**Kick-off: trout fly reel**

Our rod customers keep asking for a traditional trout reel to match their rods. They fish rivers with a 5- or 6-weight line, wind with the right hand, and like to hear a fish run. This is a premium product, at 300 a year.

**Fit.** The reel sits on a round reel seat of 17.8 mm diameter. The seat's rings take feet 62 to 70 mm long, up to 14 mm wide and up to 2.5 mm thick at the tips.

**Size.** At most 95 mm across, foot included, 50 mm from back to handle end, and 200 g empty.

**Line**
- Room for 33 cm³ of line and backing, with 3 mm of spool rim still showing.
- At least 170 mm wound in per handle turn from a full spool.
- Backing of 0.5 mm must not slip past the spool.
- Line running off a full spool should meet 0.7 to 2.5 N, audibly. Winding must be no heavier.

**Loads**
- 30 N on the line, in any direction square to the spool's axis.
- 30 N pulling the spool outward.
- 50 N sideways at the middle of the grip.
- 30 N from a careless thumb on the spool release.

**Use.** The spool must come out on the bank without tools or loose pieces, with no more than 7 N on the release, and go back at any angle. Expect rain, fresh water and grit, and a reel put away wet. Pieces that wear should be replaceable with hand tools.

**Making.** We are a small metalworking shop with lathes, mills, presses and a soldering bench. Outside firms cast, mould, cut sheet, wind springs, heat-treat, grind, plate and anodise for us.

---

**What the river asks of the reel**

1. **Load cases.** A full spool is 61.8 mm across the line, so 30 N of line makes 30 × 30.9 = 927 N mm. Held at a handle 27.2 mm out, that is 34 N, inside the 50 N grip load. Line at the front end of the spool pulls 24.5 mm above the back plate and tilts the spindle with 30 × 24.5 = 735 N mm. The grip load acts 35.1 mm above the plate and can add 50 × 35.1 = 1,755 N mm, 2,490 N mm in all.

**Line room against reach**

2. **Direct winding.** One handle turn is one spool turn. The full spool takes in π × 61.8 = 194 mm, so a geared reel would add wheels and wet bearings for speed that nobody asked for.

3. **A spool 67.8 mm across and 17 mm between its rims.**
   - At 10 mm wide, 33 cm³ needs line 72 mm across, and the reel grows to 96 mm over the foot.
   - At 22 mm wide, the line is only 54 mm across and winds 168 mm a turn.
   - Both miss the brief.

4. **A 31 mm core.** The room is π/4 × (61.8² − 31²) × 16.6 = 37 cm³. A 36 mm core would leave 32.9 cm³.

**Keeping line out of the gap**

5. **A full cage, 82.6 mm across.** A frame open at the front would be lighter, but slack line could fall over the spool's front rim. Here both flanges run inside a 68.4 mm bore with 0.3 mm all round. Bearing play and the fits of front flange, check wheel and spindle open one side to about 0.38 mm, still less than the backing.

6. **Windows as wide as the spool's mouth.** Three round 5 mm pillars, flared into the rings, give the line no corner to rub on. The fourth pillar is a pad 6.1 mm thick for the foot screws. Water drains through the windows while the reel stands on edge. On its back, the closed plate holds it 7.5 mm deep, over the check.

7. **Cage, drum and front flange in aluminium 6061-T6, turned from bar and anodised.** At 300 a year a die-casting tool does not pay, and a sand casting would still need every bore turned.

**A spool that lifts off**

8. **A fixed phosphor bronze spindle.** It is 5.95 mm across in a 6 mm hardened sleeve 21 mm long. Its M6 × 0.5 tail screws into the back plate and is slit behind for a screwdriver, because a peened spindle could not be changed when worn. A ring on the plate centres its collar. Drawn up at 1 N m, the tail pulls about 830 N. If it alone took the tilt, its 5.3 mm neck would see 830 / 22.1 + 2,490 / 14.6 = 208 MPa, which hard-drawn bar, yielding near 400, carries. The plate's thread would see (830 / 18.8 + 2,490 / 28.3) / 1.14 = 116 MPa in shear, where 6061-T6 yields near 160. The 2 mm plate, taken as a strip as wide as the 11 mm collar, sees 6 × 2,490 / 2 / (11 × 2²) = 170 MPa, where 6061-T6 yields near 275.

9. **A spring-loaded lever in a groove of the spindle.** A central screw cap is simpler, but it is a loose piece to drop in the river. The lever pivots 7 mm to one side of the axis and the thumb stud sits 7 mm to the other, so its edge moves half as far as the thumb. A stroke of 2.1 mm clears the spindle's dome by 0.35 mm.

10. **The latch spring.** It is coiled from 0.35 mm stainless wire at 1.4 N/mm. It is 6.6 mm long free, 5.2 mm fitted and 3.1 mm at the stop, so the thumb meets 2 N rising to (6.6 − 3.1) × 1.4 = 4.9 N.

**A click that works both ways**

11. **A sprung pawl on a toothed wheel.** A friction disc is smoother, but it is silent, and its grip changes when wet unless it is sealed. Twenty teeth give 20 clicks a turn. The wheel screws into the drum by an M10 × 0.5 thread, since a pressed wheel would have to stay when its teeth wear. Ahead of the thread its sleeve slides closely into a 9 mm bore, which centres it.

12. **A slotted pawl.** Its point rests 10 mm from the wheel's axis and the tooth tips reach 11 mm. On a round hole it could not pass the centre line if the spool reversed with a tooth beneath it. The slot lets it lift 1.2 mm. A cone on the teeth uses the same lift when the spool is refitted.

13. **One hairpin spring of 301 strip, 0.6 × 3.3 mm.** It lies on the pawl's flat base and re-centres it. Running line lifts the corner nearer the spring's post, where the leg is stiffer. Winding lifts the far corner and feels lighter.

**Handle and foot**

14. **An acetate knob on a brass post.** The knob is 15.2 mm long and turns on a 4.4 mm shank with 0.3 mm of end float. A brass cup covers its lower end, so that line cannot catch under it. The post's M4 × 0.5 tail screws into the front flange, and its outer end is slit, so that a worn post can be changed. Drawn up at 0.3 N m, it pulls about 350 N, and the grip load bends it with 50 × 9.1 = 455 N mm. Its thread sees 350 / 9 + 455 / 3.8 = 159 MPa.

15. **A brass foot, 66 × 12 mm.** It is hollowed to 8.9 mm radius and about 0.8 mm thick at the middle of each tip. At the far side of the spool, line pulls 71.2 mm from the saddle and the hand 67.5 mm. Taken as a couple on two M3 screws 15 mm apart, that is (30 × 71.2 + 50 × 67.5) / 15 = 367 N, in 5.7 mm of thread.

**Making, at 300 a year**

- **Cage:** turned, then milled. Bore, spindle thread and the ring that centres the spindle are cut in one chucking, and the pillars need flares that a ball mill can leave.
- **Drum and front flange:** turned, milled and drilled. The line space stays open to a turning tool.
- **Foot:** milled from C360 bar on two sides, then blackened.
- **Spindle, pawl pivot, spring post, handle post:** turned, threaded and slit with a stock saw.
- **Check wheel:** 420 stainless, turned, threaded, hobbed, hardened and ground. It needs grinding stock on bore and sleeve.
- **Pawl:** 420 stainless, milled, hardened and tumbled.
- **Latch lever:** laser cut from C260 sheet, with reamed holes.
- **Cup, stud, knob screw, latch screw:** turned from C360. The screws are slit with a stock saw.
- **Knob:** turned from rod and reamed.
- **Springs:** the hairpin is formed on a mandrel and the latch spring is coiled.
- **Bought:** two ISO 10642 M3 × 10 screws, two DIN 6799 2.3 clips, seven ISO 8746 1.4 × 6 grooved pins.

**Assembly**

1. Screw the spindle, pawl pivot and spring post into the bare back plate with thread-locking adhesive of a grade that hand tools undo: the spindle at 1 N m, the other two lightly.
2. Fit the pawl, hairpin and clips, then screw on the foot with thread-locking adhesive.
3. Screw the handle post into the front flange with the same adhesive, at 0.3 N m, with the cup under its collar.
4. Bed the flange on the drum with retaining compound and line up the holes. Screw in the check wheel with the thread-locking adhesive, at 1 N m, and drive the pins before the compound sets.
5. Fit the knob and its screw.
6. Oil the spindle, grease the pawl and slide the spool on.
7. Solder the stud into the lever. Lay in the latch spring, press it back with the stud's flat, let the lever into the groove and fit its screw.

**Check against the brief**

| Target | Verdict |
|---|---|
| Reel seat | Met: 66 × 12 mm, tips under 2 mm |
| 95 mm across, 50 mm deep | Met: 86.3 mm, and 45.2 mm with all play taken up |
| 200 g | To be weighed; estimate 173 g |
| 33 cm³ of line | Met: 37 cm³ |
| 170 mm a turn | Met: 194 mm |
| 0.5 mm backing kept in | Met unloaded: gap 0.38 mm with all play to one side; under full load spindle and plate bend too, which is to be worked out, then tested. If the gap reaches 0.5 mm, the back plate must be thicker |
| 0.7 to 2.5 N running, winding no heavier | To be tested; estimated click peaks 1.1 to 1.3 N running, 0.7 to 0.8 N winding |
| 30 N on the line | Met: with the grip load added, 208 MPa in the spindle tail, 116 MPa in the thread that holds it and 170 MPa in the plate |
| 30 N outward | Met: about 134 MPa in the lever, 30 × 7.7 / 4 over 0.43 mm³; the C260 sheet must be half-hard, which yields above 275 |
| 50 N on the grip | Met: 159 MPa in the post, if turned from half-hard C260 like the lever's; 6 × 455 / (12.4 × 1.5²) = 98 MPa in the flange, which yields near 275; spindle and plate as above |
| 30 N on the release | To be tested; the stud stops on two short edges in aluminium. If they dent, its shank and tail must be longer, and the stop slot and the spring's pocket deeper, so that the shank clears the spring |
| Release at 7 N, no tools or loose pieces | Met: 4.9 N |
| Refits at any angle | Met: the pawl needs 1.0 of its 1.2 mm lift |
| Fresh water and grit | To be tested; nothing is sealed. Put away wet on its back: not met, as water stands where brass, bronze and steel meet aluminium. The back plate needs drain holes, which aren't in the model yet |
| Wearing pieces replaceable | Met: pawl, springs, lever and knob come out; the spindle and posts unscrew with a screwdriver, and the check wheel by hand, its teeth held in padded pliers |
| Premium cost | Not costed |

**Trade-offs I accept, and one I don't**

- The mean pull of the check is below its peaks and may fall under 0.7 N. That I don't accept; it stays open. There is no adjuster. If the pull test shows this, the hairpin must be formed wider open, with its peaks kept under 2.5 N; that stresses it more, so its cycling test comes afterwards. The model still has the hairpin without this wider opening.
- The check is handed, so a left-hand winder gets the heavier side when winding.
- The foot is longer and flatter than the modern trade pattern.
- A fine leader tip can still enter a 0.3 mm gap.
- The hairpin needs a cycling test for set.

design.py (build123d, millimetres) builds the pieces and their assembly, and ends with product, the parts list, where each made piece names the folder of its shop programs. Its other words: bodies: what moves as one, the first standing still; joins: how the copies of a body hold; joints: a tree, each at 0 in the pose drawn; after: joints that move first; holds_by: the pair that keeps a setting, or hand, or load; stops: copies that meet at the end of a range; followers: pushed along until they touch; springs: their two ends; order: each copy with the way it comes from, and how far; show: about six seconds of the product at work; comes_out: pulls right out; bends: pressed aside as the other moves; yearly: how many are made in a year; spec: the ratings, loads, sizes and flows of such a product; turn: leaves its place by turning.

FILE: design.py
"""Single-action trout fly reel with a click check and a telephone latch, lying on its back."""
from math import acos, cos, pi, radians, sin, sqrt, tan

from build123d import *


# Cage
CAGE_D, OPENING_D = 82.6, 68.4
LIP_H, LIP_W, EDGE_R = 2.2, 0.8, 0.5
FACE_Z = 28  # from the back to the front ring's inner edge
BACK_T, BACK_D, BACK_R, STEP_H, STEP_R = 2, 72, 1.5, 6.5, 4  # the back is coved in behind the rear ring
MID_Z, WAIST_D, WINDOW_W, RIM_R = 18, 80.6, 17, 0.8  # the windows are as wide as the spool's mouth
PILLAR_D, FLARE_R = 5, 4  # the line runs over three round pillars, flared into the rings
PAD_X, PAD_END_D = 11.5, 6.6  # the fourth pillar is the pad for the foot, with round ends
FINE_PITCH, TAIL_RELIEF, TAIL_ROOT, TAIL_SLIT, TAIL_LEAD = 0.5, 0.5, 0.35, 0.8, 0.2  # spindle and posts screw in, and come out when worn

# Foot
FOOT_L, FOOT_CORNER, FOOT_Y = 66, 1.5, -45  # longer and flatter than a modern trade-standard foot
FOOT_W = 12
BLOCK_L, TONGUE_H, TONGUE_R, TONGUE_SLOPE = 25, 3.8, 12, 5.5
ROD_R, HOLLOW = 8.9, 1  # hollowed for a fly rod's reel seat of 0.35 inch radius
FOOT_SCREW_X, FOOT_SCREW_Z, FOOT_HOLE_D = 7.5, 1.1, 3.4
FOOT_SCREW_D, FOOT_SCREW_L, FOOT_SINK_D, SOCKET_AF, SOCKET_DEPTH = 3, 10, 6.72, 2, 1.1  # ISO 10642 M3 x 10

# Spindle
BEARING_D, BEARING_PLAY, DOME_H, DOME_LAND = 6, 0.05, 2, 0.3
SPINDLE_TAIL_D, COLLAR_D, COLLAR_T, NECK_D, END_PLAY = 6, 11, 1, 3.8, 0.2
COLLAR_RING_W, COLLAR_RING_H, COLLAR_PLAY = 1.2, 0.5, 0.02  # a ring on the back plate centres the collar

# Check
MODULE, TEETH, PRESSURE_ANGLE, BACKLASH, WHEEL_W = 1, 20, 20, 0.1, 5
TOOTH_LEAD = 1.2  # a cone on the teeth's ends lifts the pawl as the spool goes on
SLEEVE_D, SLEEVE_PLAY, SLEEVE_L, SEAT_L = 9, 0.015, 16, 17  # a close sliding fit centres the sleeve
WHEEL_THREAD_D, WHEEL_THREAD_L, RUNOUT_W = 10, 3, 1.5  # a fine thread holds it, with its runout ahead of it
PAWL_Y, PAWL_NOSE, PAWL_BASE, PAWL_HEEL, PAWL_R, PAWL_T = 18, 8, 3, 4, 0.5, 3.5
PAWL_HOLE_D, PAWL_PLAY, PAWL_SWING = 3.5, 0.15, 25
PAWL_LIFT = 1.2  # the hole is a slot, so that the pawl rides over a tooth when the spool reverses
POST_TAIL_D, LEDGE_D, LEDGE_T, POST_FLOAT, POST_CAP = 3, 6.5, 0.4, 0.1, 1  # ledges keep pawl and spring off the floor
CLIP_GROOVE_D, CLIP_D, CLIP_T, CLIP_PLAY, CLIP_GAP = 2.3, 6, 0.6, 0.05, 1.9  # DIN 6799 2.3; pawl and spring lift off for service
POST_X, POST_D, STRIP_T, STRIP_W = -19, 5, 0.6, 3.3
PAWL_LEG, SPREAD, PRELOAD = 24.5, 20, 7  # the free hairpin stands PRELOAD degrees wider open than it sits

# Spool
SPOOL_D, CROWN, FACE_BREAK, SPOOL_POSE = 67.8, 1, 0.2, 3
BOSS_D, BOSS_H, COVE_D, COVE_DEPTH = 20.8, 0.5, 26.4, 0.8
RING_D, PIN_CIRCLE_D, LINE_DEPTH = 19.6, 27.2, 0.2  # one fine line rings the boss, another runs through the pins
EYE_D, EYE_BREAK = 6.3, 0.7
CORE_D, CORE_R, ROOT_T, RIM_T, BREAK = 31, 1, 2.3, 1.5, 0.3
HUB_D, RECESS_D, RECESS_DEPTH = 14, 28, 11.5  # the core is hollowed from behind
PINS, PIN_HEAD_D, PIN_HEAD_H, PIN_LAND = 7, 2.2, 0.7, 0.1
PIN_D, PIN_L, PIN_HOLE_L = 1.4, 6, 4.5  # ISO 8746 1.4 x 6; its ridges, 1.5 across, bite in flange and core
FLANGE_PLAY, FLANGE_HOLE_D = 0.05, 1.45  # the flange slips over the boss, and turns until its holes meet the drum's

# Handle
HANDLE_Y, CUP_D, CUP_BORE, CUP_H, CUP_R = 27.2, 12.2, 10.8, 2.7, 0.6
KNOB_D, KNOB_END_D, KNOB_L, KNOB_R, KNOB_RECESS_D = 10.4, 9.2, 15.2, 1.7, 5.5
KNOB_HEAD_D, KNOB_HEAD_H, KNOB_CROWN = 5.2, 2, 0.4
CUP_SEAT_D, CUP_FLOOR, HANDLE_TAIL_D, HANDLE_COLLAR_D, HANDLE_COLLAR_T = 12.4, 0.8, 4, 8, 0.7
KNOB_BORE, KNOB_PLAY, KNOB_FLOAT, HANDLE_L = 4.5, 0.1, 0.3, 13.2
SLIT_W, SLIT_DEPTH = 0.6, 1.1
SCREW_D, SCREW_PITCH, SCREW_L, RELIEF_D, RELIEF_W = 2.5, 0.45, 5.5, 1.9, 1  # M2.5
TAP_L, TAP_DRILL_L = 6.5, 8.5

# Latch
LATCH_X, LOBE_R, LEVER_T, LEVER_CORNER = 7, 2.75, 1.2, 2.5
SHOULDER_X, SHOULDER_Y, BRIDGE_Y, THROAT_Y = 7, 5.3, 4.1, 1.4
LATCH_HEAD_D, LATCH_HEAD_H, LATCH_SLIT_POSE, STUD_D, STUD_H = 5.1, 2.2, -30, 4.7, 3
CATCH_Y, LATCH_SWING, PIVOT_D, PIVOT_PLAY, LEVER_PLAY, LIFT = 2.3, 8.5, 3.4, 0.06, 0.12, 30
STUD_HOLE_D, STUD_SHANK_D, STUD_SHANK_L = 3.9, 3.85, 1.9  # the shank meets the stops
STUD_TAIL_D, STUD_TAIL_L, STUD_FLAT = 3, 4.9, 0.4  # a flat, just behind the tail's axis, seats the coil's whole end
STOP_W, STOP_DEPTH, POCKET_DEPTH = 4.1, 0.9, 3.9
POCKET_W, POCKET_L = 3.3, 4.1
COIL_D, COIL_WIRE, COIL_TURNS, COIL_FREE = 3, 0.35, 5, 6.6  # 2 N at rest, 5 N at the stop

# Sizes that follow
WHEEL_Z = BACK_T + COLLAR_T
DRUM_Z = WHEEL_Z + WHEEL_W
CROWN_Z = FACE_Z + CROWN
BOSS_Z = CROWN_Z + BOSS_H
DRUM_SEAT = FACE_Z - RIM_T - DRUM_Z
DRUM_H = BOSS_Z - DRUM_Z
THREAD_TOP = WHEEL_W + RELIEF_W + WHEEL_THREAD_L
SLEEVE_FROM = THREAD_TOP + RUNOUT_W
PILLAR_X = (WAIST_D + OPENING_D) / 4
PAD_Y = -sqrt(PILLAR_X**2 - PAD_X**2)
NECK_Z = BOSS_Z - END_PLAY
NECK_TOP = BOSS_Z + LEVER_T + END_PLAY
POST_Y = PAWL_Y + PAWL_BASE + STRIP_T + POST_D / 2
POSTS = (0, PAWL_Y), (POST_X, POST_Y)
JOURNAL_D = PAWL_HOLE_D - PAWL_PLAY
PAWL_Z = BACK_T + LEDGE_T
CLIP_Z = PAWL_Z + PAWL_T + POST_FLOAT
KNOB_Z = FACE_Z + CUP_FLOOR + HANDLE_COLLAR_T
PIN_PLACES = PolarLocations(PIN_CIRCLE_D / 2, PINS, start_angle=-90).local_locations
POCKET = Pos(LATCH_X, 0) * Rot(Z=90 + LATCH_SWING / 2)  # x runs the way that the stud is pushed
STROKE = 4 * LATCH_X * sin(radians(LATCH_SWING / 2))
STOP_FROM = (STOP_W - STUD_SHANK_D) / 2
STOP_TO = STROKE + (sqrt(STUD_SHANK_D**2 - POCKET_W**2) - sqrt(STOP_W**2 - POCKET_W**2)) / 2  # the shank meets the pocket's mouth
COIL_L = POCKET_L + sqrt(POCKET_W**2 - COIL_D**2) / 2 + STUD_FLAT
UP = (Align.CENTER, Align.CENTER, Align.MIN)
DOWN = (Align.CENTER, Align.CENTER, Align.MAX)


def corners(sketch, *points):
    """The corners of a sketch that lie nearest to the points."""
    return [sketch.vertices().sort_by_distance(p)[0] for p in points]


def rims(part, d, *heights):
    """The circular edges of diameter d at these heights."""
    return [e for e in part.edges().filter_by(GeomType.CIRCLE)
            if abs(2 * e.radius - d) < 1e-3 and any(abs(e.arc_center.Z - z) < 1e-3 for z in heights)]


def tail(d):
    """A threaded tail below z = 0, for the back plate: relieved under its shoulder, and slit at its end."""
    with BuildPart() as part:
        with Locations((0, 0, -TAIL_RELIEF)):
            Cylinder(d / 2, BACK_T - TAIL_RELIEF, align=DOWN)
        chamfer(rims(part, d, -BACK_T), TAIL_LEAD)
        Cylinder(d / 2 - TAIL_ROOT, TAIL_RELIEF, align=DOWN)
        with Locations((0, 0, -BACK_T)):
            Box(2 * d, d / 5, TAIL_SLIT, align=UP, mode=Mode.SUBTRACT)
    return part.part


def dome(d, height, land):
    """A domed head on z = 0, with a cylindrical land at its rim."""
    with BuildPart() as part:
        with BuildSketch(Plane.XZ):
            with BuildLine():
                Polyline((0, height), (0, 0), (d / 2, 0), (d / 2, land))
                TangentArc((0, height), (d / 2, land), tangent=(1, 0))
            make_face()
        revolve(axis=Axis.Z)
    return part.part


def screw_thread():
    """The M2.5 end of a screw below z = 0, with its relief and its point."""
    with BuildPart() as part:
        with Locations((0, 0, -RELIEF_W)):
            Cylinder(SCREW_D / 2, SCREW_L - RELIEF_W, align=DOWN)
        chamfer(rims(part, SCREW_D, -SCREW_L), BREAK)
        Cylinder(RELIEF_D / 2, RELIEF_W, align=DOWN)
    return part.part


def tapped_hole():
    """The blind hole below z = 0 that takes an M2.5 screw."""
    r = (SCREW_D - SCREW_PITCH) / 2
    with BuildPart() as part:
        with BuildSketch(Plane.XZ):
            Polygon((0, 0), (0, -TAP_DRILL_L - r / tan(radians(59))), (r, -TAP_DRILL_L), (r, -TAP_L),
                    (SCREW_D / 2, -TAP_L), (SCREW_D / 2, 0), align=None)
        revolve(axis=Axis.Z)
    return part.part


def pillar(d):
    """A round bar across the windows, flared into the rings at its ends."""
    with BuildPart() as part:
        with BuildSketch(Plane.XZ):
            Rectangle(d / 2 + FLARE_R, WINDOW_W, align=(Align.MIN, Align.CENTER))
            with Locations(((d + WINDOW_W) / 2, 0)):
                RectangleRounded(WINDOW_W, WINDOW_W, FLARE_R, mode=Mode.SUBTRACT)
        revolve(axis=Axis.Z)
    return part.part


def make_cage():
    rim, waist, bore, back, top = CAGE_D / 2, WAIST_D / 2, OPENING_D / 2, BACK_D / 2, FACE_Z + LIP_H
    low, high = MID_Z - WINDOW_W / 2, MID_Z + WINDOW_W / 2
    with BuildPart() as windows:
        Cylinder(CAGE_D, WINDOW_W)
        with PolarLocations(PILLAR_X, 3, angular_range=180, endpoint=True):
            add(pillar(PILLAR_D), mode=Mode.SUBTRACT)
        with Locations((0, PAD_Y)):
            Box(2 * PAD_X, CAGE_D / 2, WINDOW_W, mode=Mode.SUBTRACT)
            with GridLocations(2 * PAD_X, 0, 2, 1):
                add(pillar(PAD_END_D), mode=Mode.SUBTRACT)
    with BuildPart() as cage:
        with BuildSketch(Plane.XZ) as section:
            with BuildLine():
                Polyline((bore, FACE_Z), (bore, BACK_T), (0, BACK_T), (0, 0), (back, 0), (back, STEP_H), (rim, STEP_H), (rim, low),
                         (waist, low), (waist, high), (rim, high), (rim, top), (rim - LIP_W, top))
                TangentArc((bore, FACE_Z), (rim - LIP_W, top), tangent=(1, 0))
            make_face()
            fillet(corners(section, (rim, top)), EDGE_R)
            fillet(corners(section, (back, 0)), BACK_R)
            fillet(corners(section, (back, STEP_H)), STEP_R)
            fillet(corners(section, (rim, STEP_H), (rim, low), (rim, high)), RIM_R)
        revolve(axis=Axis.Z)
        with Locations((0, 0, MID_Z)):
            add(windows.part, mode=Mode.SUBTRACT)
        with BuildSketch(Plane.XY.offset(BACK_T)):
            Circle(COLLAR_D / 2 + COLLAR_RING_W)
            Circle((COLLAR_D + COLLAR_PLAY) / 2, mode=Mode.SUBTRACT)
        extrude(amount=COLLAR_RING_H)
        for places, d in (([(0, 0)], SPINDLE_TAIL_D), (POSTS, POST_TAIL_D)):
            with Locations((0, 0, BACK_T)), Locations(*places):
                Cylinder(d / 2, BACK_T, align=DOWN, mode=Mode.SUBTRACT)
        with BuildSketch(Plane.XZ):
            with Locations((-FOOT_SCREW_X, MID_Z), (FOOT_SCREW_X, MID_Z)):
                Circle(FOOT_SCREW_D / 2)
        extrude(amount=CAGE_D, mode=Mode.SUBTRACT)
    return cage.part


def make_foot():
    slope = Plane(origin=(BLOCK_L / 2, 0, TONGUE_H)).rotated((0, 90 + TONGUE_SLOPE, 0))
    with BuildPart() as foot:
        with BuildSketch(slope):
            with Locations((TONGUE_R, 0)):
                Circle(TONGUE_R)
        extrude(amount=FOOT_L / 2, both=True)
        split(bisect_by=Plane.YZ.offset(BLOCK_L / 2))
        mirror(about=Plane.YZ)
        Box(BLOCK_L, FOOT_W, TONGUE_R, align=UP)
        with BuildSketch():
            RectangleRounded(FOOT_L, FOOT_W, FOOT_CORNER)
        extrude(amount=TONGUE_R, mode=Mode.INTERSECT)
        with Locations((0, 0, -FOOT_Y)):  # saddle on the waist of the cage
            Cylinder(WAIST_D / 2, 2 * FOOT_W, rotation=(90, 0, 0), mode=Mode.SUBTRACT)
        with Locations((0, 0, HOLLOW - ROD_R)):
            Cylinder(ROD_R, 2 * FOOT_L, rotation=(0, 90, 0), mode=Mode.SUBTRACT)
        with Locations(Plane.YX), GridLocations(0, 2 * FOOT_SCREW_X, 1, 2):
            CounterSinkHole(FOOT_HOLE_D / 2, FOOT_SINK_D / 2 + FOOT_SCREW_Z, counter_sink_angle=90)
    return foot.part


def make_foot_screw():
    with BuildPart() as screw:
        Cylinder(FOOT_SCREW_D / 2, FOOT_SCREW_L, align=DOWN)
        Cone(FOOT_SCREW_D / 2, FOOT_SINK_D / 2, (FOOT_SINK_D - FOOT_SCREW_D) / 2, align=DOWN)
        with BuildSketch():
            RegularPolygon(SOCKET_AF / 2, 6, major_radius=False)
        extrude(amount=-SOCKET_DEPTH, mode=Mode.SUBTRACT)
    return screw.part


def make_spindle():
    d = BEARING_D - BEARING_PLAY
    with BuildPart() as spindle:
        add(tail(SPINDLE_TAIL_D))
        Cylinder(COLLAR_D / 2, COLLAR_T, align=UP)
        Cylinder(d / 2, NECK_Z - BACK_T, align=UP)
        Cylinder(NECK_D / 2, NECK_TOP - BACK_T, align=UP)
        with Locations((0, 0, NECK_TOP - BACK_T)):
            add(dome(d, DOME_LAND + DOME_H, DOME_LAND))
    return spindle.part


def post(d):
    """A post of the check: a tail, a ledge, a journal of diameter d, and a groove for its clip."""
    groove = CLIP_Z - BACK_T
    with BuildPart() as part:
        add(tail(POST_TAIL_D))
        Cylinder(LEDGE_D / 2, LEDGE_T, align=UP)
        Cylinder(d / 2, groove, align=UP)
        Cylinder(CLIP_GROOVE_D / 2, groove + CLIP_T + CLIP_PLAY, align=UP)
        with Locations((0, 0, groove + CLIP_T + CLIP_PLAY)):
            Cylinder(JOURNAL_D / 2, POST_CAP, align=UP)
    return part.part


def make_pawl_pivot():
    return post(JOURNAL_D)


def make_spring_post():
    return post(POST_D - PAWL_PLAY)


def make_clip():
    with BuildPart() as clip:
        with BuildSketch():
            Circle(CLIP_D / 2)
            Circle(CLIP_GROOVE_D / 2, mode=Mode.SUBTRACT)
            Rectangle(CLIP_GAP, CLIP_D, align=(Align.CENTER, Align.MIN), mode=Mode.SUBTRACT)
        extrude(amount=CLIP_T)
    return clip.part


def make_pawl():
    with BuildPart() as pawl:
        with BuildSketch():
            Polygon((0, PAWL_R - PAWL_NOSE), (PAWL_HEEL, PAWL_BASE - PAWL_R), (-PAWL_HEEL, PAWL_BASE - PAWL_R), align=None)
            offset(amount=PAWL_R)
            with Locations((0, -PAWL_LIFT / 2)):
                SlotCenterToCenter(PAWL_LIFT, PAWL_HOLE_D, rotation=90, mode=Mode.SUBTRACT)
        extrude(amount=PAWL_T)
    return pawl.part


def wall_leg():
    """The length of the check spring's leg that ends on the wall of the cage."""
    way = Vector(1, 0).rotate(Axis.Z, SPREAD)
    start = Vector(POST_X, POST_Y) + way.rotate(Axis.Z, 90) * (POST_D / 2 + STRIP_T)
    return sqrt(start.dot(way) ** 2 + (OPENING_D / 2) ** 2 - start.length**2) - start.dot(way)


def make_check_spring():
    r = (POST_D + STRIP_T) / 2
    with BuildPart() as spring:
        with BuildSketch():
            with BuildLine():
                leg = Line((PAWL_LEG, -r), (0, -r))
                bend = JernArc(leg @ 1, leg % 1, r, SPREAD - 180)
                PolarLine(bend @ 1, wall_leg(), SPREAD)
            trace(line_width=STRIP_T)
        extrude(amount=STRIP_W)
    return spring.part


def make_check_wheel():
    pitch = MODULE * TEETH / 2
    base, root, tip = pitch * cos(radians(PRESSURE_ANGLE)), pitch - 1.25 * MODULE, pitch + MODULE

    def flank(r, side):
        involute = [tan(a) - a for a in (radians(PRESSURE_ANGLE), acos(min(1, base / r)))]
        half = (pi * MODULE / 2 - BACKLASH) / (2 * pitch) + involute[0] - involute[1]
        return r * cos(half), side * r * sin(half)

    with BuildSketch() as tooth:
        with BuildLine():
            for side in (1, -1):
                Polyline((0, 0), flank(base, side))
                Spline([flank(base + (tip - base) * k / 4, side) for k in range(5)])
            ThreePointArc(flank(tip, 1), (tip, 0), flank(tip, -1))
        make_face()
    with BuildPart() as wheel:
        with BuildSketch():
            Circle(root)
            with PolarLocations(0, TEETH):
                add(tooth.sketch)
        extrude(amount=WHEEL_W)
        Cone(tip - TOOTH_LEAD, tip - TOOTH_LEAD + WHEEL_W, WHEEL_W, align=UP, mode=Mode.INTERSECT)
        Cylinder(SLEEVE_D / 2 - BREAK, SLEEVE_FROM, align=UP)
        with Locations((0, 0, THREAD_TOP)):
            Cylinder(WHEEL_THREAD_D / 2, WHEEL_THREAD_L, align=DOWN)
        with Locations((0, 0, SLEEVE_FROM)):
            Cylinder((SLEEVE_D - SLEEVE_PLAY) / 2, WHEEL_W + SLEEVE_L - SLEEVE_FROM, align=UP)
        Hole(BEARING_D / 2)
        chamfer(rims(wheel, SLEEVE_D - SLEEVE_PLAY, WHEEL_W + SLEEVE_L) + rims(wheel, WHEEL_THREAD_D, THREAD_TOP)
                + rims(wheel, BEARING_D, 0), BREAK)
    return wheel.part


def make_drum():
    rim, core, boss = SPOOL_D / 2, CORE_D / 2, (BOSS_D - FLANGE_PLAY) / 2
    with BuildPart() as drum:
        with BuildSketch(Plane.XZ) as section:
            Polygon((WHEEL_THREAD_D / 2, 0), (rim, 0), (rim, RIM_T), (core, ROOT_T), (core, DRUM_SEAT), (boss, DRUM_SEAT), (boss, DRUM_H),
                    (EYE_D / 2, DRUM_H), (EYE_D / 2, SEAT_L), (SLEEVE_D / 2, SEAT_L),
                    (SLEEVE_D / 2, SLEEVE_FROM - WHEEL_W), (WHEEL_THREAD_D / 2, SLEEVE_FROM - WHEEL_W), align=None)
            fillet(corners(section, (core, ROOT_T)), CORE_R)
            chamfer(corners(section, (rim, 0), (rim, RIM_T), (WHEEL_THREAD_D / 2, 0)), BREAK)
            chamfer(corners(section, (boss, DRUM_H)), FACE_BREAK)
            chamfer(corners(section, (EYE_D / 2, DRUM_H)), EYE_BREAK)
            with Locations((RING_D / 2, DRUM_H)):
                RegularPolygon(LINE_DEPTH, 4, mode=Mode.SUBTRACT)
        revolve(axis=Axis.Z)
        with BuildSketch():
            Circle(RECESS_D / 2)
            Circle(HUB_D / 2, mode=Mode.SUBTRACT)
        extrude(amount=RECESS_DEPTH, mode=Mode.SUBTRACT)
        with Locations((0, 0, DRUM_SEAT)), Locations(*PIN_PLACES):
            Hole(PIN_D / 2, PIN_HOLE_L)
        with Locations((-LATCH_X, 0, DRUM_H)):
            add(tapped_hole(), mode=Mode.SUBTRACT)
        for start, end, width, depth in ((0, POCKET_L, POCKET_W, POCKET_DEPTH), (STOP_FROM, STOP_TO, STOP_W, STOP_DEPTH)):
            with BuildSketch(Plane(Pos(Z=DRUM_H) * POCKET)):
                with Locations(((start + end) / 2, 0)):
                    SlotCenterToCenter(end - start, width)
            extrude(amount=-depth, mode=Mode.SUBTRACT)
    return drum.part

def make_front_flange():
    rim, bore, cove = SPOOL_D / 2, BOSS_D / 2, COVE_D / 2
    with BuildPart() as flange:
        with BuildSketch(Plane.XZ) as section:
            with BuildLine():
                Polyline((bore, CROWN - COVE_DEPTH), (bore, -RIM_T), (rim, -RIM_T), (rim, 0))
                RadiusArc((cove, CROWN), (rim, 0), round((rim**2 - cove**2) / (2 * CROWN), -1))
                TangentArc((bore, CROWN - COVE_DEPTH), (cove, CROWN), tangent=(1, 0))
            make_face()
            chamfer(corners(section, (rim, -RIM_T), (bore, -RIM_T)), BREAK)
            chamfer(corners(section, (rim, 0)), FACE_BREAK)
            with Locations((PIN_CIRCLE_D / 2, CROWN)):
                RegularPolygon(LINE_DEPTH, 4, mode=Mode.SUBTRACT)
        revolve(axis=Axis.Z)
        with Locations(*PIN_PLACES):
            Hole(FLANGE_HOLE_D / 2)
        with Locations((0, HANDLE_Y)):
            Cylinder(CUP_SEAT_D / 2, CROWN, align=UP, mode=Mode.SUBTRACT)
            Cylinder(HANDLE_TAIL_D / 2, RIM_T, align=DOWN, mode=Mode.SUBTRACT)
    return flange.part


def make_flange_pin():
    with BuildPart() as pin:
        add(dome(PIN_HEAD_D, PIN_HEAD_H, PIN_LAND))
        Cylinder(PIN_D / 2, PIN_L, align=DOWN)
    return pin.part


def make_knob_cup():
    with BuildPart() as cup:
        Cylinder(CUP_D / 2, CUP_H, align=UP)
        fillet(rims(cup, CUP_D, CUP_H), CUP_R)
        with Locations((0, 0, CUP_H)):
            CounterBoreHole(HANDLE_TAIL_D / 2, CUP_BORE / 2, CUP_H - CUP_FLOOR)
    return cup.part

def make_handle_post():
    with BuildPart() as post:
        Cylinder(HANDLE_TAIL_D / 2, CUP_FLOOR + RIM_T, align=DOWN)
        chamfer(rims(post, HANDLE_TAIL_D, -CUP_FLOOR - RIM_T), TAIL_LEAD)
        Cylinder(HANDLE_COLLAR_D / 2, HANDLE_COLLAR_T, align=UP)
        Cylinder((KNOB_BORE - KNOB_PLAY) / 2, HANDLE_COLLAR_T + HANDLE_L, align=UP)
        with Locations((0, 0, HANDLE_COLLAR_T + HANDLE_L)):
            add(tapped_hole(), mode=Mode.SUBTRACT)
            Box(2 * KNOB_BORE, SLIT_W, RELIEF_W, align=DOWN, mode=Mode.SUBTRACT)  # beside the knob screw's relief
    return post.part


def make_knob():
    with BuildPart() as knob:
        Cone(KNOB_D / 2, KNOB_END_D / 2, KNOB_L, align=UP)
        fillet(rims(knob, KNOB_END_D, KNOB_L), KNOB_R)
        with Locations((0, 0, KNOB_L)):
            CounterBoreHole(KNOB_BORE / 2, KNOB_RECESS_D / 2, KNOB_L - HANDLE_L + KNOB_FLOAT)
        chamfer(rims(knob, KNOB_BORE, 0), BREAK)
    return knob.part


def make_knob_screw():
    with BuildPart() as screw:
        add(screw_thread())
        add(dome(KNOB_HEAD_D, KNOB_HEAD_H, KNOB_HEAD_H - KNOB_CROWN))
        with Locations((0, 0, KNOB_HEAD_H)):
            Box(2 * KNOB_HEAD_D, SLIT_W, SLIT_DEPTH, align=DOWN, mode=Mode.SUBTRACT)
    return screw.part


def make_latch_screw():
    height = LEVER_T + LEVER_PLAY
    with BuildPart() as screw:
        add(screw_thread())
        Cylinder((PIVOT_D - PIVOT_PLAY) / 2, height, align=UP)
        with Locations((0, 0, height)):
            add(dome(LATCH_HEAD_D, LATCH_HEAD_H, 2 * DOME_LAND))
        with Locations((0, 0, height + LATCH_HEAD_H)):
            Box(2 * LATCH_HEAD_D, SLIT_W, SLIT_DEPTH, align=DOWN, mode=Mode.SUBTRACT)
    return screw.part


def make_latch_lever():
    inner, outer = LATCH_X - LOBE_R, LATCH_X + LOBE_R
    with BuildPart() as lever:
        with BuildSketch() as outline:
            with BuildLine():
                for side in (1, -1):
                    Line((side * inner, THROAT_Y), (side * inner, 0))
                    ThreePointArc((side * inner, 0), (side * LATCH_X, -LOBE_R), (side * outer, 0))
                    TangentArc((side * outer, 0), (side * SHOULDER_X, SHOULDER_Y), tangent=(0, 1))
                ThreePointArc((-SHOULDER_X, SHOULDER_Y), (0, BRIDGE_Y), (SHOULDER_X, SHOULDER_Y))
                ThreePointArc((-inner, THROAT_Y), (0, CATCH_Y), (inner, THROAT_Y))
            make_face()
            fillet(corners(outline, (-SHOULDER_X, SHOULDER_Y), (SHOULDER_X, SHOULDER_Y)), LEVER_CORNER)
            fillet(corners(outline, (-inner, THROAT_Y), (inner, THROAT_Y)), EDGE_R)
        extrude(amount=LEVER_T)
        for x, d in ((-LATCH_X, PIVOT_D), (LATCH_X, STUD_HOLE_D)):
            with Locations((x, 0)):
                Hole(d / 2)
    return lever.part


def make_latch_stud():
    with BuildPart() as stud:
        add(dome(STUD_D, STUD_H, STUD_H - STUD_D / 2))
        Cylinder(STUD_SHANK_D / 2, STUD_SHANK_L, align=DOWN)
        Cylinder(STUD_TAIL_D / 2, STUD_TAIL_L, align=DOWN)
        with Locations((STUD_D / 2 - STUD_FLAT, 0, -STUD_SHANK_L)):
            Box(STUD_D, STUD_D, STUD_TAIL_L, align=DOWN, mode=Mode.SUBTRACT)
    return stud.part


def make_latch_spring():
    with BuildPart() as spring:
        Cylinder(COIL_D / 2, COIL_L, align=UP)
        Hole(COIL_D / 2 - COIL_WIRE)
    return spring.part


spool = Rot(Z=SPOOL_POSE)
handle = spool * Pos(0, HANDLE_Y)
pivot = spool * Pos(-LATCH_X, 0, BOSS_Z)
coil = spool * Pos(Z=BOSS_Z - POCKET_DEPTH + POCKET_W / 2) * POCKET * Pos(X=-STUD_FLAT) * Rot(Y=90)
foot = Pos(0, FOOT_Y, MID_Z) * Rot(X=-90)

if __name__ == "__main__":
    pin, foot_screw, clip = make_flange_pin(), make_foot_screw(), make_clip()
    assembly = Compound(children=[
        Location() * make_cage(),  # Cage-1
        foot * make_foot(),  # Foot-1
        *[foot * Pos(x, 0, FOOT_SCREW_Z) * Rot(X=180) * foot_screw for x in (-FOOT_SCREW_X, FOOT_SCREW_X)],  # Foot screw
        Pos(Z=BACK_T) * make_spindle(),  # Spindle-1
        Pos(0, PAWL_Y, PAWL_Z) * make_pawl(),  # Pawl-1
        Pos(0, PAWL_Y, BACK_T) * make_pawl_pivot(),  # Pawl pivot-1
        Pos(POST_X, POST_Y, PAWL_Z) * make_check_spring(),  # Check spring-1
        Pos(POST_X, POST_Y, BACK_T) * make_spring_post(),  # Spring post-1
        *[Pos(x, y, CLIP_Z) * clip for x, y in POSTS],  # Clip
        Pos(Z=WHEEL_Z) * Rot(Z=180 / TEETH) * make_check_wheel(),  # Check wheel-1
        spool * Pos(Z=DRUM_Z) * make_drum(),  # Drum-1
        spool * Pos(Z=FACE_Z) * make_front_flange(),  # Front flange-1
        *[spool * Pos(Z=CROWN_Z) * place * pin for place in PIN_PLACES],  # Flange pin
        handle * Pos(Z=FACE_Z) * make_knob_cup(),  # Knob cup-1
        handle * Pos(Z=FACE_Z + CUP_FLOOR) * make_handle_post(),  # Handle post-1
        handle * Pos(Z=KNOB_Z) * make_knob(),  # Knob-1
        handle * Pos(Z=KNOB_Z + HANDLE_L) * Rot(Z=90) * make_knob_screw(),  # Knob screw-1
        spool * Pos(Z=BOSS_Z) * make_latch_lever(),  # Latch lever-1
        pivot * Rot(Z=LATCH_SLIT_POSE) * make_latch_screw(),  # Latch screw-1
        spool * Pos(Z=BOSS_Z + LEVER_T) * POCKET * make_latch_stud(),  # Latch stud-1
        coil * make_latch_spring(),  # Latch spring-1
    ])


def made(name, material, finish, **more):
    return {name: {"folder": name.lower().replace(" ", "_"), "material": material, "finish": finish, **more}}


def thread(male, x, top, bottom, d=SCREW_D, pitch=SCREW_PITCH, y=0):
    return [{"male": male, "d": d, "pitch": pitch, "from": [x, y, top], "to": [x, y, bottom]}]


ALLOY, LEADED = "aluminium 6061-T6", "#352c23 anodised aluminium"
DARK_BRASS, AGED_BRASS = "#44341f blackened brass", "#8a7446 brass"
Z, BELOW, OUTSIDE = [0, 0, 1], [0, 0, -1], [0, -1, 0]
pins = [f"Flange pin-{k + 1}" for k in range(PINS)]
product = {
    "name": "Trout fly reel",
    "yearly": 300,
    "pieces": {
        **made("Cage", ALLOY, LEADED,
               threads=thread(False, 0, BACK_T, 0, SPINDLE_TAIL_D, FINE_PITCH)
               + [thread(False, x, BACK_T, 0, POST_TAIL_D, FINE_PITCH, y)[0] for x, y in POSTS]),
        **made("Foot", "brass C360", DARK_BRASS),
        "Foot screw": {"bought": "ISO10642 M3x10", "material": "stainless steel 304"},
        **made("Spindle", "phosphor bronze", "#8a7446 bronze",
               threads=thread(True, 0, -TAIL_RELIEF, -BACK_T, SPINDLE_TAIL_D, FINE_PITCH)),
        **made("Pawl", "stainless steel 420", "stainless steel"),
        **made("Pawl pivot", "phosphor bronze", "bronze",  # greased
               threads=thread(True, 0, -TAIL_RELIEF, -BACK_T, POST_TAIL_D, FINE_PITCH)),
        **made("Check spring", "stainless spring steel 301", "stainless steel", flexible=True),
        **made("Spring post", "brass C260", "brass",
               threads=thread(True, 0, -TAIL_RELIEF, -BACK_T, POST_TAIL_D, FINE_PITCH)),
        "Clip": {"bought": "DIN6799 2.3", "material": "stainless spring steel 301"},
        **made("Check wheel", "stainless steel 420", "stainless steel",
               threads=thread(True, 0, WHEEL_W + RELIEF_W, THREAD_TOP, WHEEL_THREAD_D, FINE_PITCH)),
        **made("Drum", ALLOY, LEADED, threads=thread(False, -LATCH_X, DRUM_H, DRUM_H - TAP_L)
               + thread(False, 0, 0, THREAD_TOP - WHEEL_W, WHEEL_THREAD_D, FINE_PITCH)),
        **made("Front flange", ALLOY, LEADED, threads=thread(False, 0, 0, -RIM_T, HANDLE_TAIL_D, FINE_PITCH, HANDLE_Y)),
        "Flange pin": {"bought": "ISO 8746 round-head grooved pin 1.4 x 6", "material": "stainless steel 303", "finish": "#2e2822 blackened steel", "grams": 0.09},
        **made("Knob cup", "brass C360", DARK_BRASS),
        **made("Handle post", "brass C260", "brass",
               threads=thread(False, 0, HANDLE_COLLAR_T + HANDLE_L, HANDLE_COLLAR_T + HANDLE_L - TAP_L)
               + thread(True, 0, -CUP_FLOOR, -CUP_FLOOR - RIM_T, HANDLE_TAIL_D, FINE_PITCH)),
        **made("Knob", "acetate", "#cfc38a plastic"),
        **made("Knob screw", "brass C360", AGED_BRASS, threads=thread(True, 0, -RELIEF_W, -SCREW_L)),
        **made("Latch lever", "brass C260", "brass"),
        **made("Latch screw", "brass C360", AGED_BRASS, threads=thread(True, 0, -RELIEF_W, -SCREW_L)),
        **made("Latch stud", "brass C360", AGED_BRASS),
        **made("Latch spring", "stainless steel 304", "stainless steel"),
    },
    "bodies": {
        "frame": ["Cage-1"],
        "spool": ["Drum-1", "Front flange-1", "Check wheel-1", *pins, "Knob cup-1", "Handle post-1", "Knob screw-1", "Latch screw-1", "Latch spring-1"],
        "knob": ["Knob-1"],
        "lever": ["Latch lever-1", "Latch stud-1"],
        "pawl": ["Pawl-1"],
    },
    "joins": [
        # Spindle, posts and check wheel are screwed in, with thread-locking adhesive.
        ["Spindle-1", "Cage-1", "glue"], ["Pawl pivot-1", "Cage-1", "glue"], ["Spring post-1", "Cage-1", "glue"],
        ["Handle post-1", "Front flange-1", "glue"], ["Check wheel-1", "Drum-1", "glue"], ["Latch stud-1", "Latch lever-1", "solder"],
        # The flange is bedded on the core with retaining compound, and pinned before that sets.
        ["Front flange-1", "Drum-1", "glue"], *[[name, piece, "press"] for name in pins for piece in ("Drum-1", "Front flange-1")],
        # All four screws are set with thread-locking adhesive; the two brass ones are tightened to 0.15 N m.
        ["Knob screw-1", "Handle post-1", "glue"], ["Latch screw-1", "Drum-1", "glue"],
        ["Foot screw-1", "Cage-1", "glue"], ["Foot screw-2", "Cage-1", "glue"],
    ],
    "joints": [
        # The spool turns without end either way, latched or not
        # Only the slide waits for the latch, which holds the spool on; a hand holds it once it is lifted
        {"name": "spool", "type": "turn-slide", "on": "frame", "moves": "spool", "at": [0, 0, MID_Z], "axis": Z,
         "range": {"slide": [0, LIFT], "turn": [-720, 720]}, "comes_out": True, "after": {"latch": LATCH_SWING},
         "holds_by": "hand"},
        {"name": "knob", "type": "hinge", "on": "spool", "moves": "knob", "at": (handle * Pos(Z=KNOB_Z)).position, "axis": Z},
        {"name": "latch", "type": "hinge", "on": "spool", "moves": "lever", "at": pivot.position, "axis": Z, "range": [0, LATCH_SWING]},
        # The pawl lifts in its slot, and swings 23 degrees to each side of its sprung centre; the swing is the winding side only
        {"name": "pawl", "type": "turn-slide", "on": "frame", "moves": "pawl", "at": [0, PAWL_Y, PAWL_Z], "axis": [0, 1, 0], "about": Z,
         "range": {"slide": [0, PAWL_LIFT], "turn": [0, PAWL_SWING]}},
    ],
    "stops": [
        {"joint": "spool.slide", "at": 0, "between": ["Check wheel-1", "Spindle-1"]},
        *[{"joint": "latch", "at": at, "between": ["Latch stud-1", "Drum-1"]} for at in (0, LATCH_SWING)],
        *[{"joint": "pawl.slide", "at": at, "between": ["Pawl-1", "Pawl pivot-1"]} for at in (0, PAWL_LIFT)],
    ],
    "followers": [{"joint": "pawl.turn", "between": ["Pawl-1", "Check wheel-1"], "toward": -1}],
    "bends": [["Check spring-1", "Pawl-1"]],  # the hairpin rocks on its post and both its legs bend
    "springs": [{"copy": "Latch spring-1", "from": ["lever", coil.position], "to": ["spool", (coil * Pos(Z=COIL_L)).position]}],
    "order": [
        {"put": ["Cage-1"]},
        {"put": ["Spindle-1", "Pawl pivot-1", "Spring post-1"], "from": Z, "travel": 35},
        {"put": ["Pawl-1"], "from": Z, "travel": 35},
        {"put": ["Check spring-1"], "from": Z, "travel": 35},
        {"put": ["Clip-1", "Clip-2"], "path": [[0, -CLIP_D, 0], [0, 0, 35]]},
        {"put": ["Foot-1"], "from": OUTSIDE, "travel": 15},
        {"put": ["Foot screw-1", "Foot screw-2"], "from": OUTSIDE, "travel": 15},
        {"group": "spool", "steps": [
            {"put": ["Front flange-1"]},
            {"put": ["Knob cup-1"], "from": Z, "travel": 10},
            {"put": ["Handle post-1"], "from": Z, "travel": 10},
            {"put": ["Drum-1"], "from": BELOW, "travel": 10},
            {"put": ["Check wheel-1"], "from": BELOW, "travel": 20},
            {"put": pins, "from": Z, "travel": 10},
            {"put": ["Knob-1"], "from": Z, "travel": 20},
            {"put": ["Knob screw-1"], "from": Z, "travel": 10},
        ]},
        {"put": ["@spool"], "from": Z, "travel": 35},
        {"put": ["Latch spring-1"], "from": Z, "travel": 10},
        {"group": "latch", "steps": [{"put": ["Latch lever-1"]}, {"put": ["Latch stud-1"], "from": Z, "travel": 10}]},
        {"put": ["@latch"], "path": [(coil * Pos(Z=STROKE / 2)).position - coil.position, [0, 0, 10]]},
        {"put": ["Latch screw-1"], "from": Z, "travel": 10},
    ],
    "spec": {
        "size": [CAGE_D, CAGE_D / 2 - FOOT_Y, KNOB_Z + KNOB_L],
        "loads": [{"on": "Drum-1", "newtons": 30, "way": [1, 0, 0]}, {"joint": "spool.slide", "newtons": 30},
                  {"on": "Knob-1", "newtons": 50, "way": [1, 0, 0]}, {"on": "Latch stud-1", "newtons": 30, "way": [0, 1, 0]}],
    },
    "show": [
        {"move": {"spool.turn": -720, "knob": 720}, "seconds": 3, "steady": True},
        {"move": {"latch": LATCH_SWING}, "seconds": 0.5},
        {"move": {"spool.slide": LIFT}, "seconds": 1.2},
        {"move": {"spool.slide": 0}, "seconds": 1},
        {"move": {"latch": 0}, "seconds": 0.3},
    ],
}
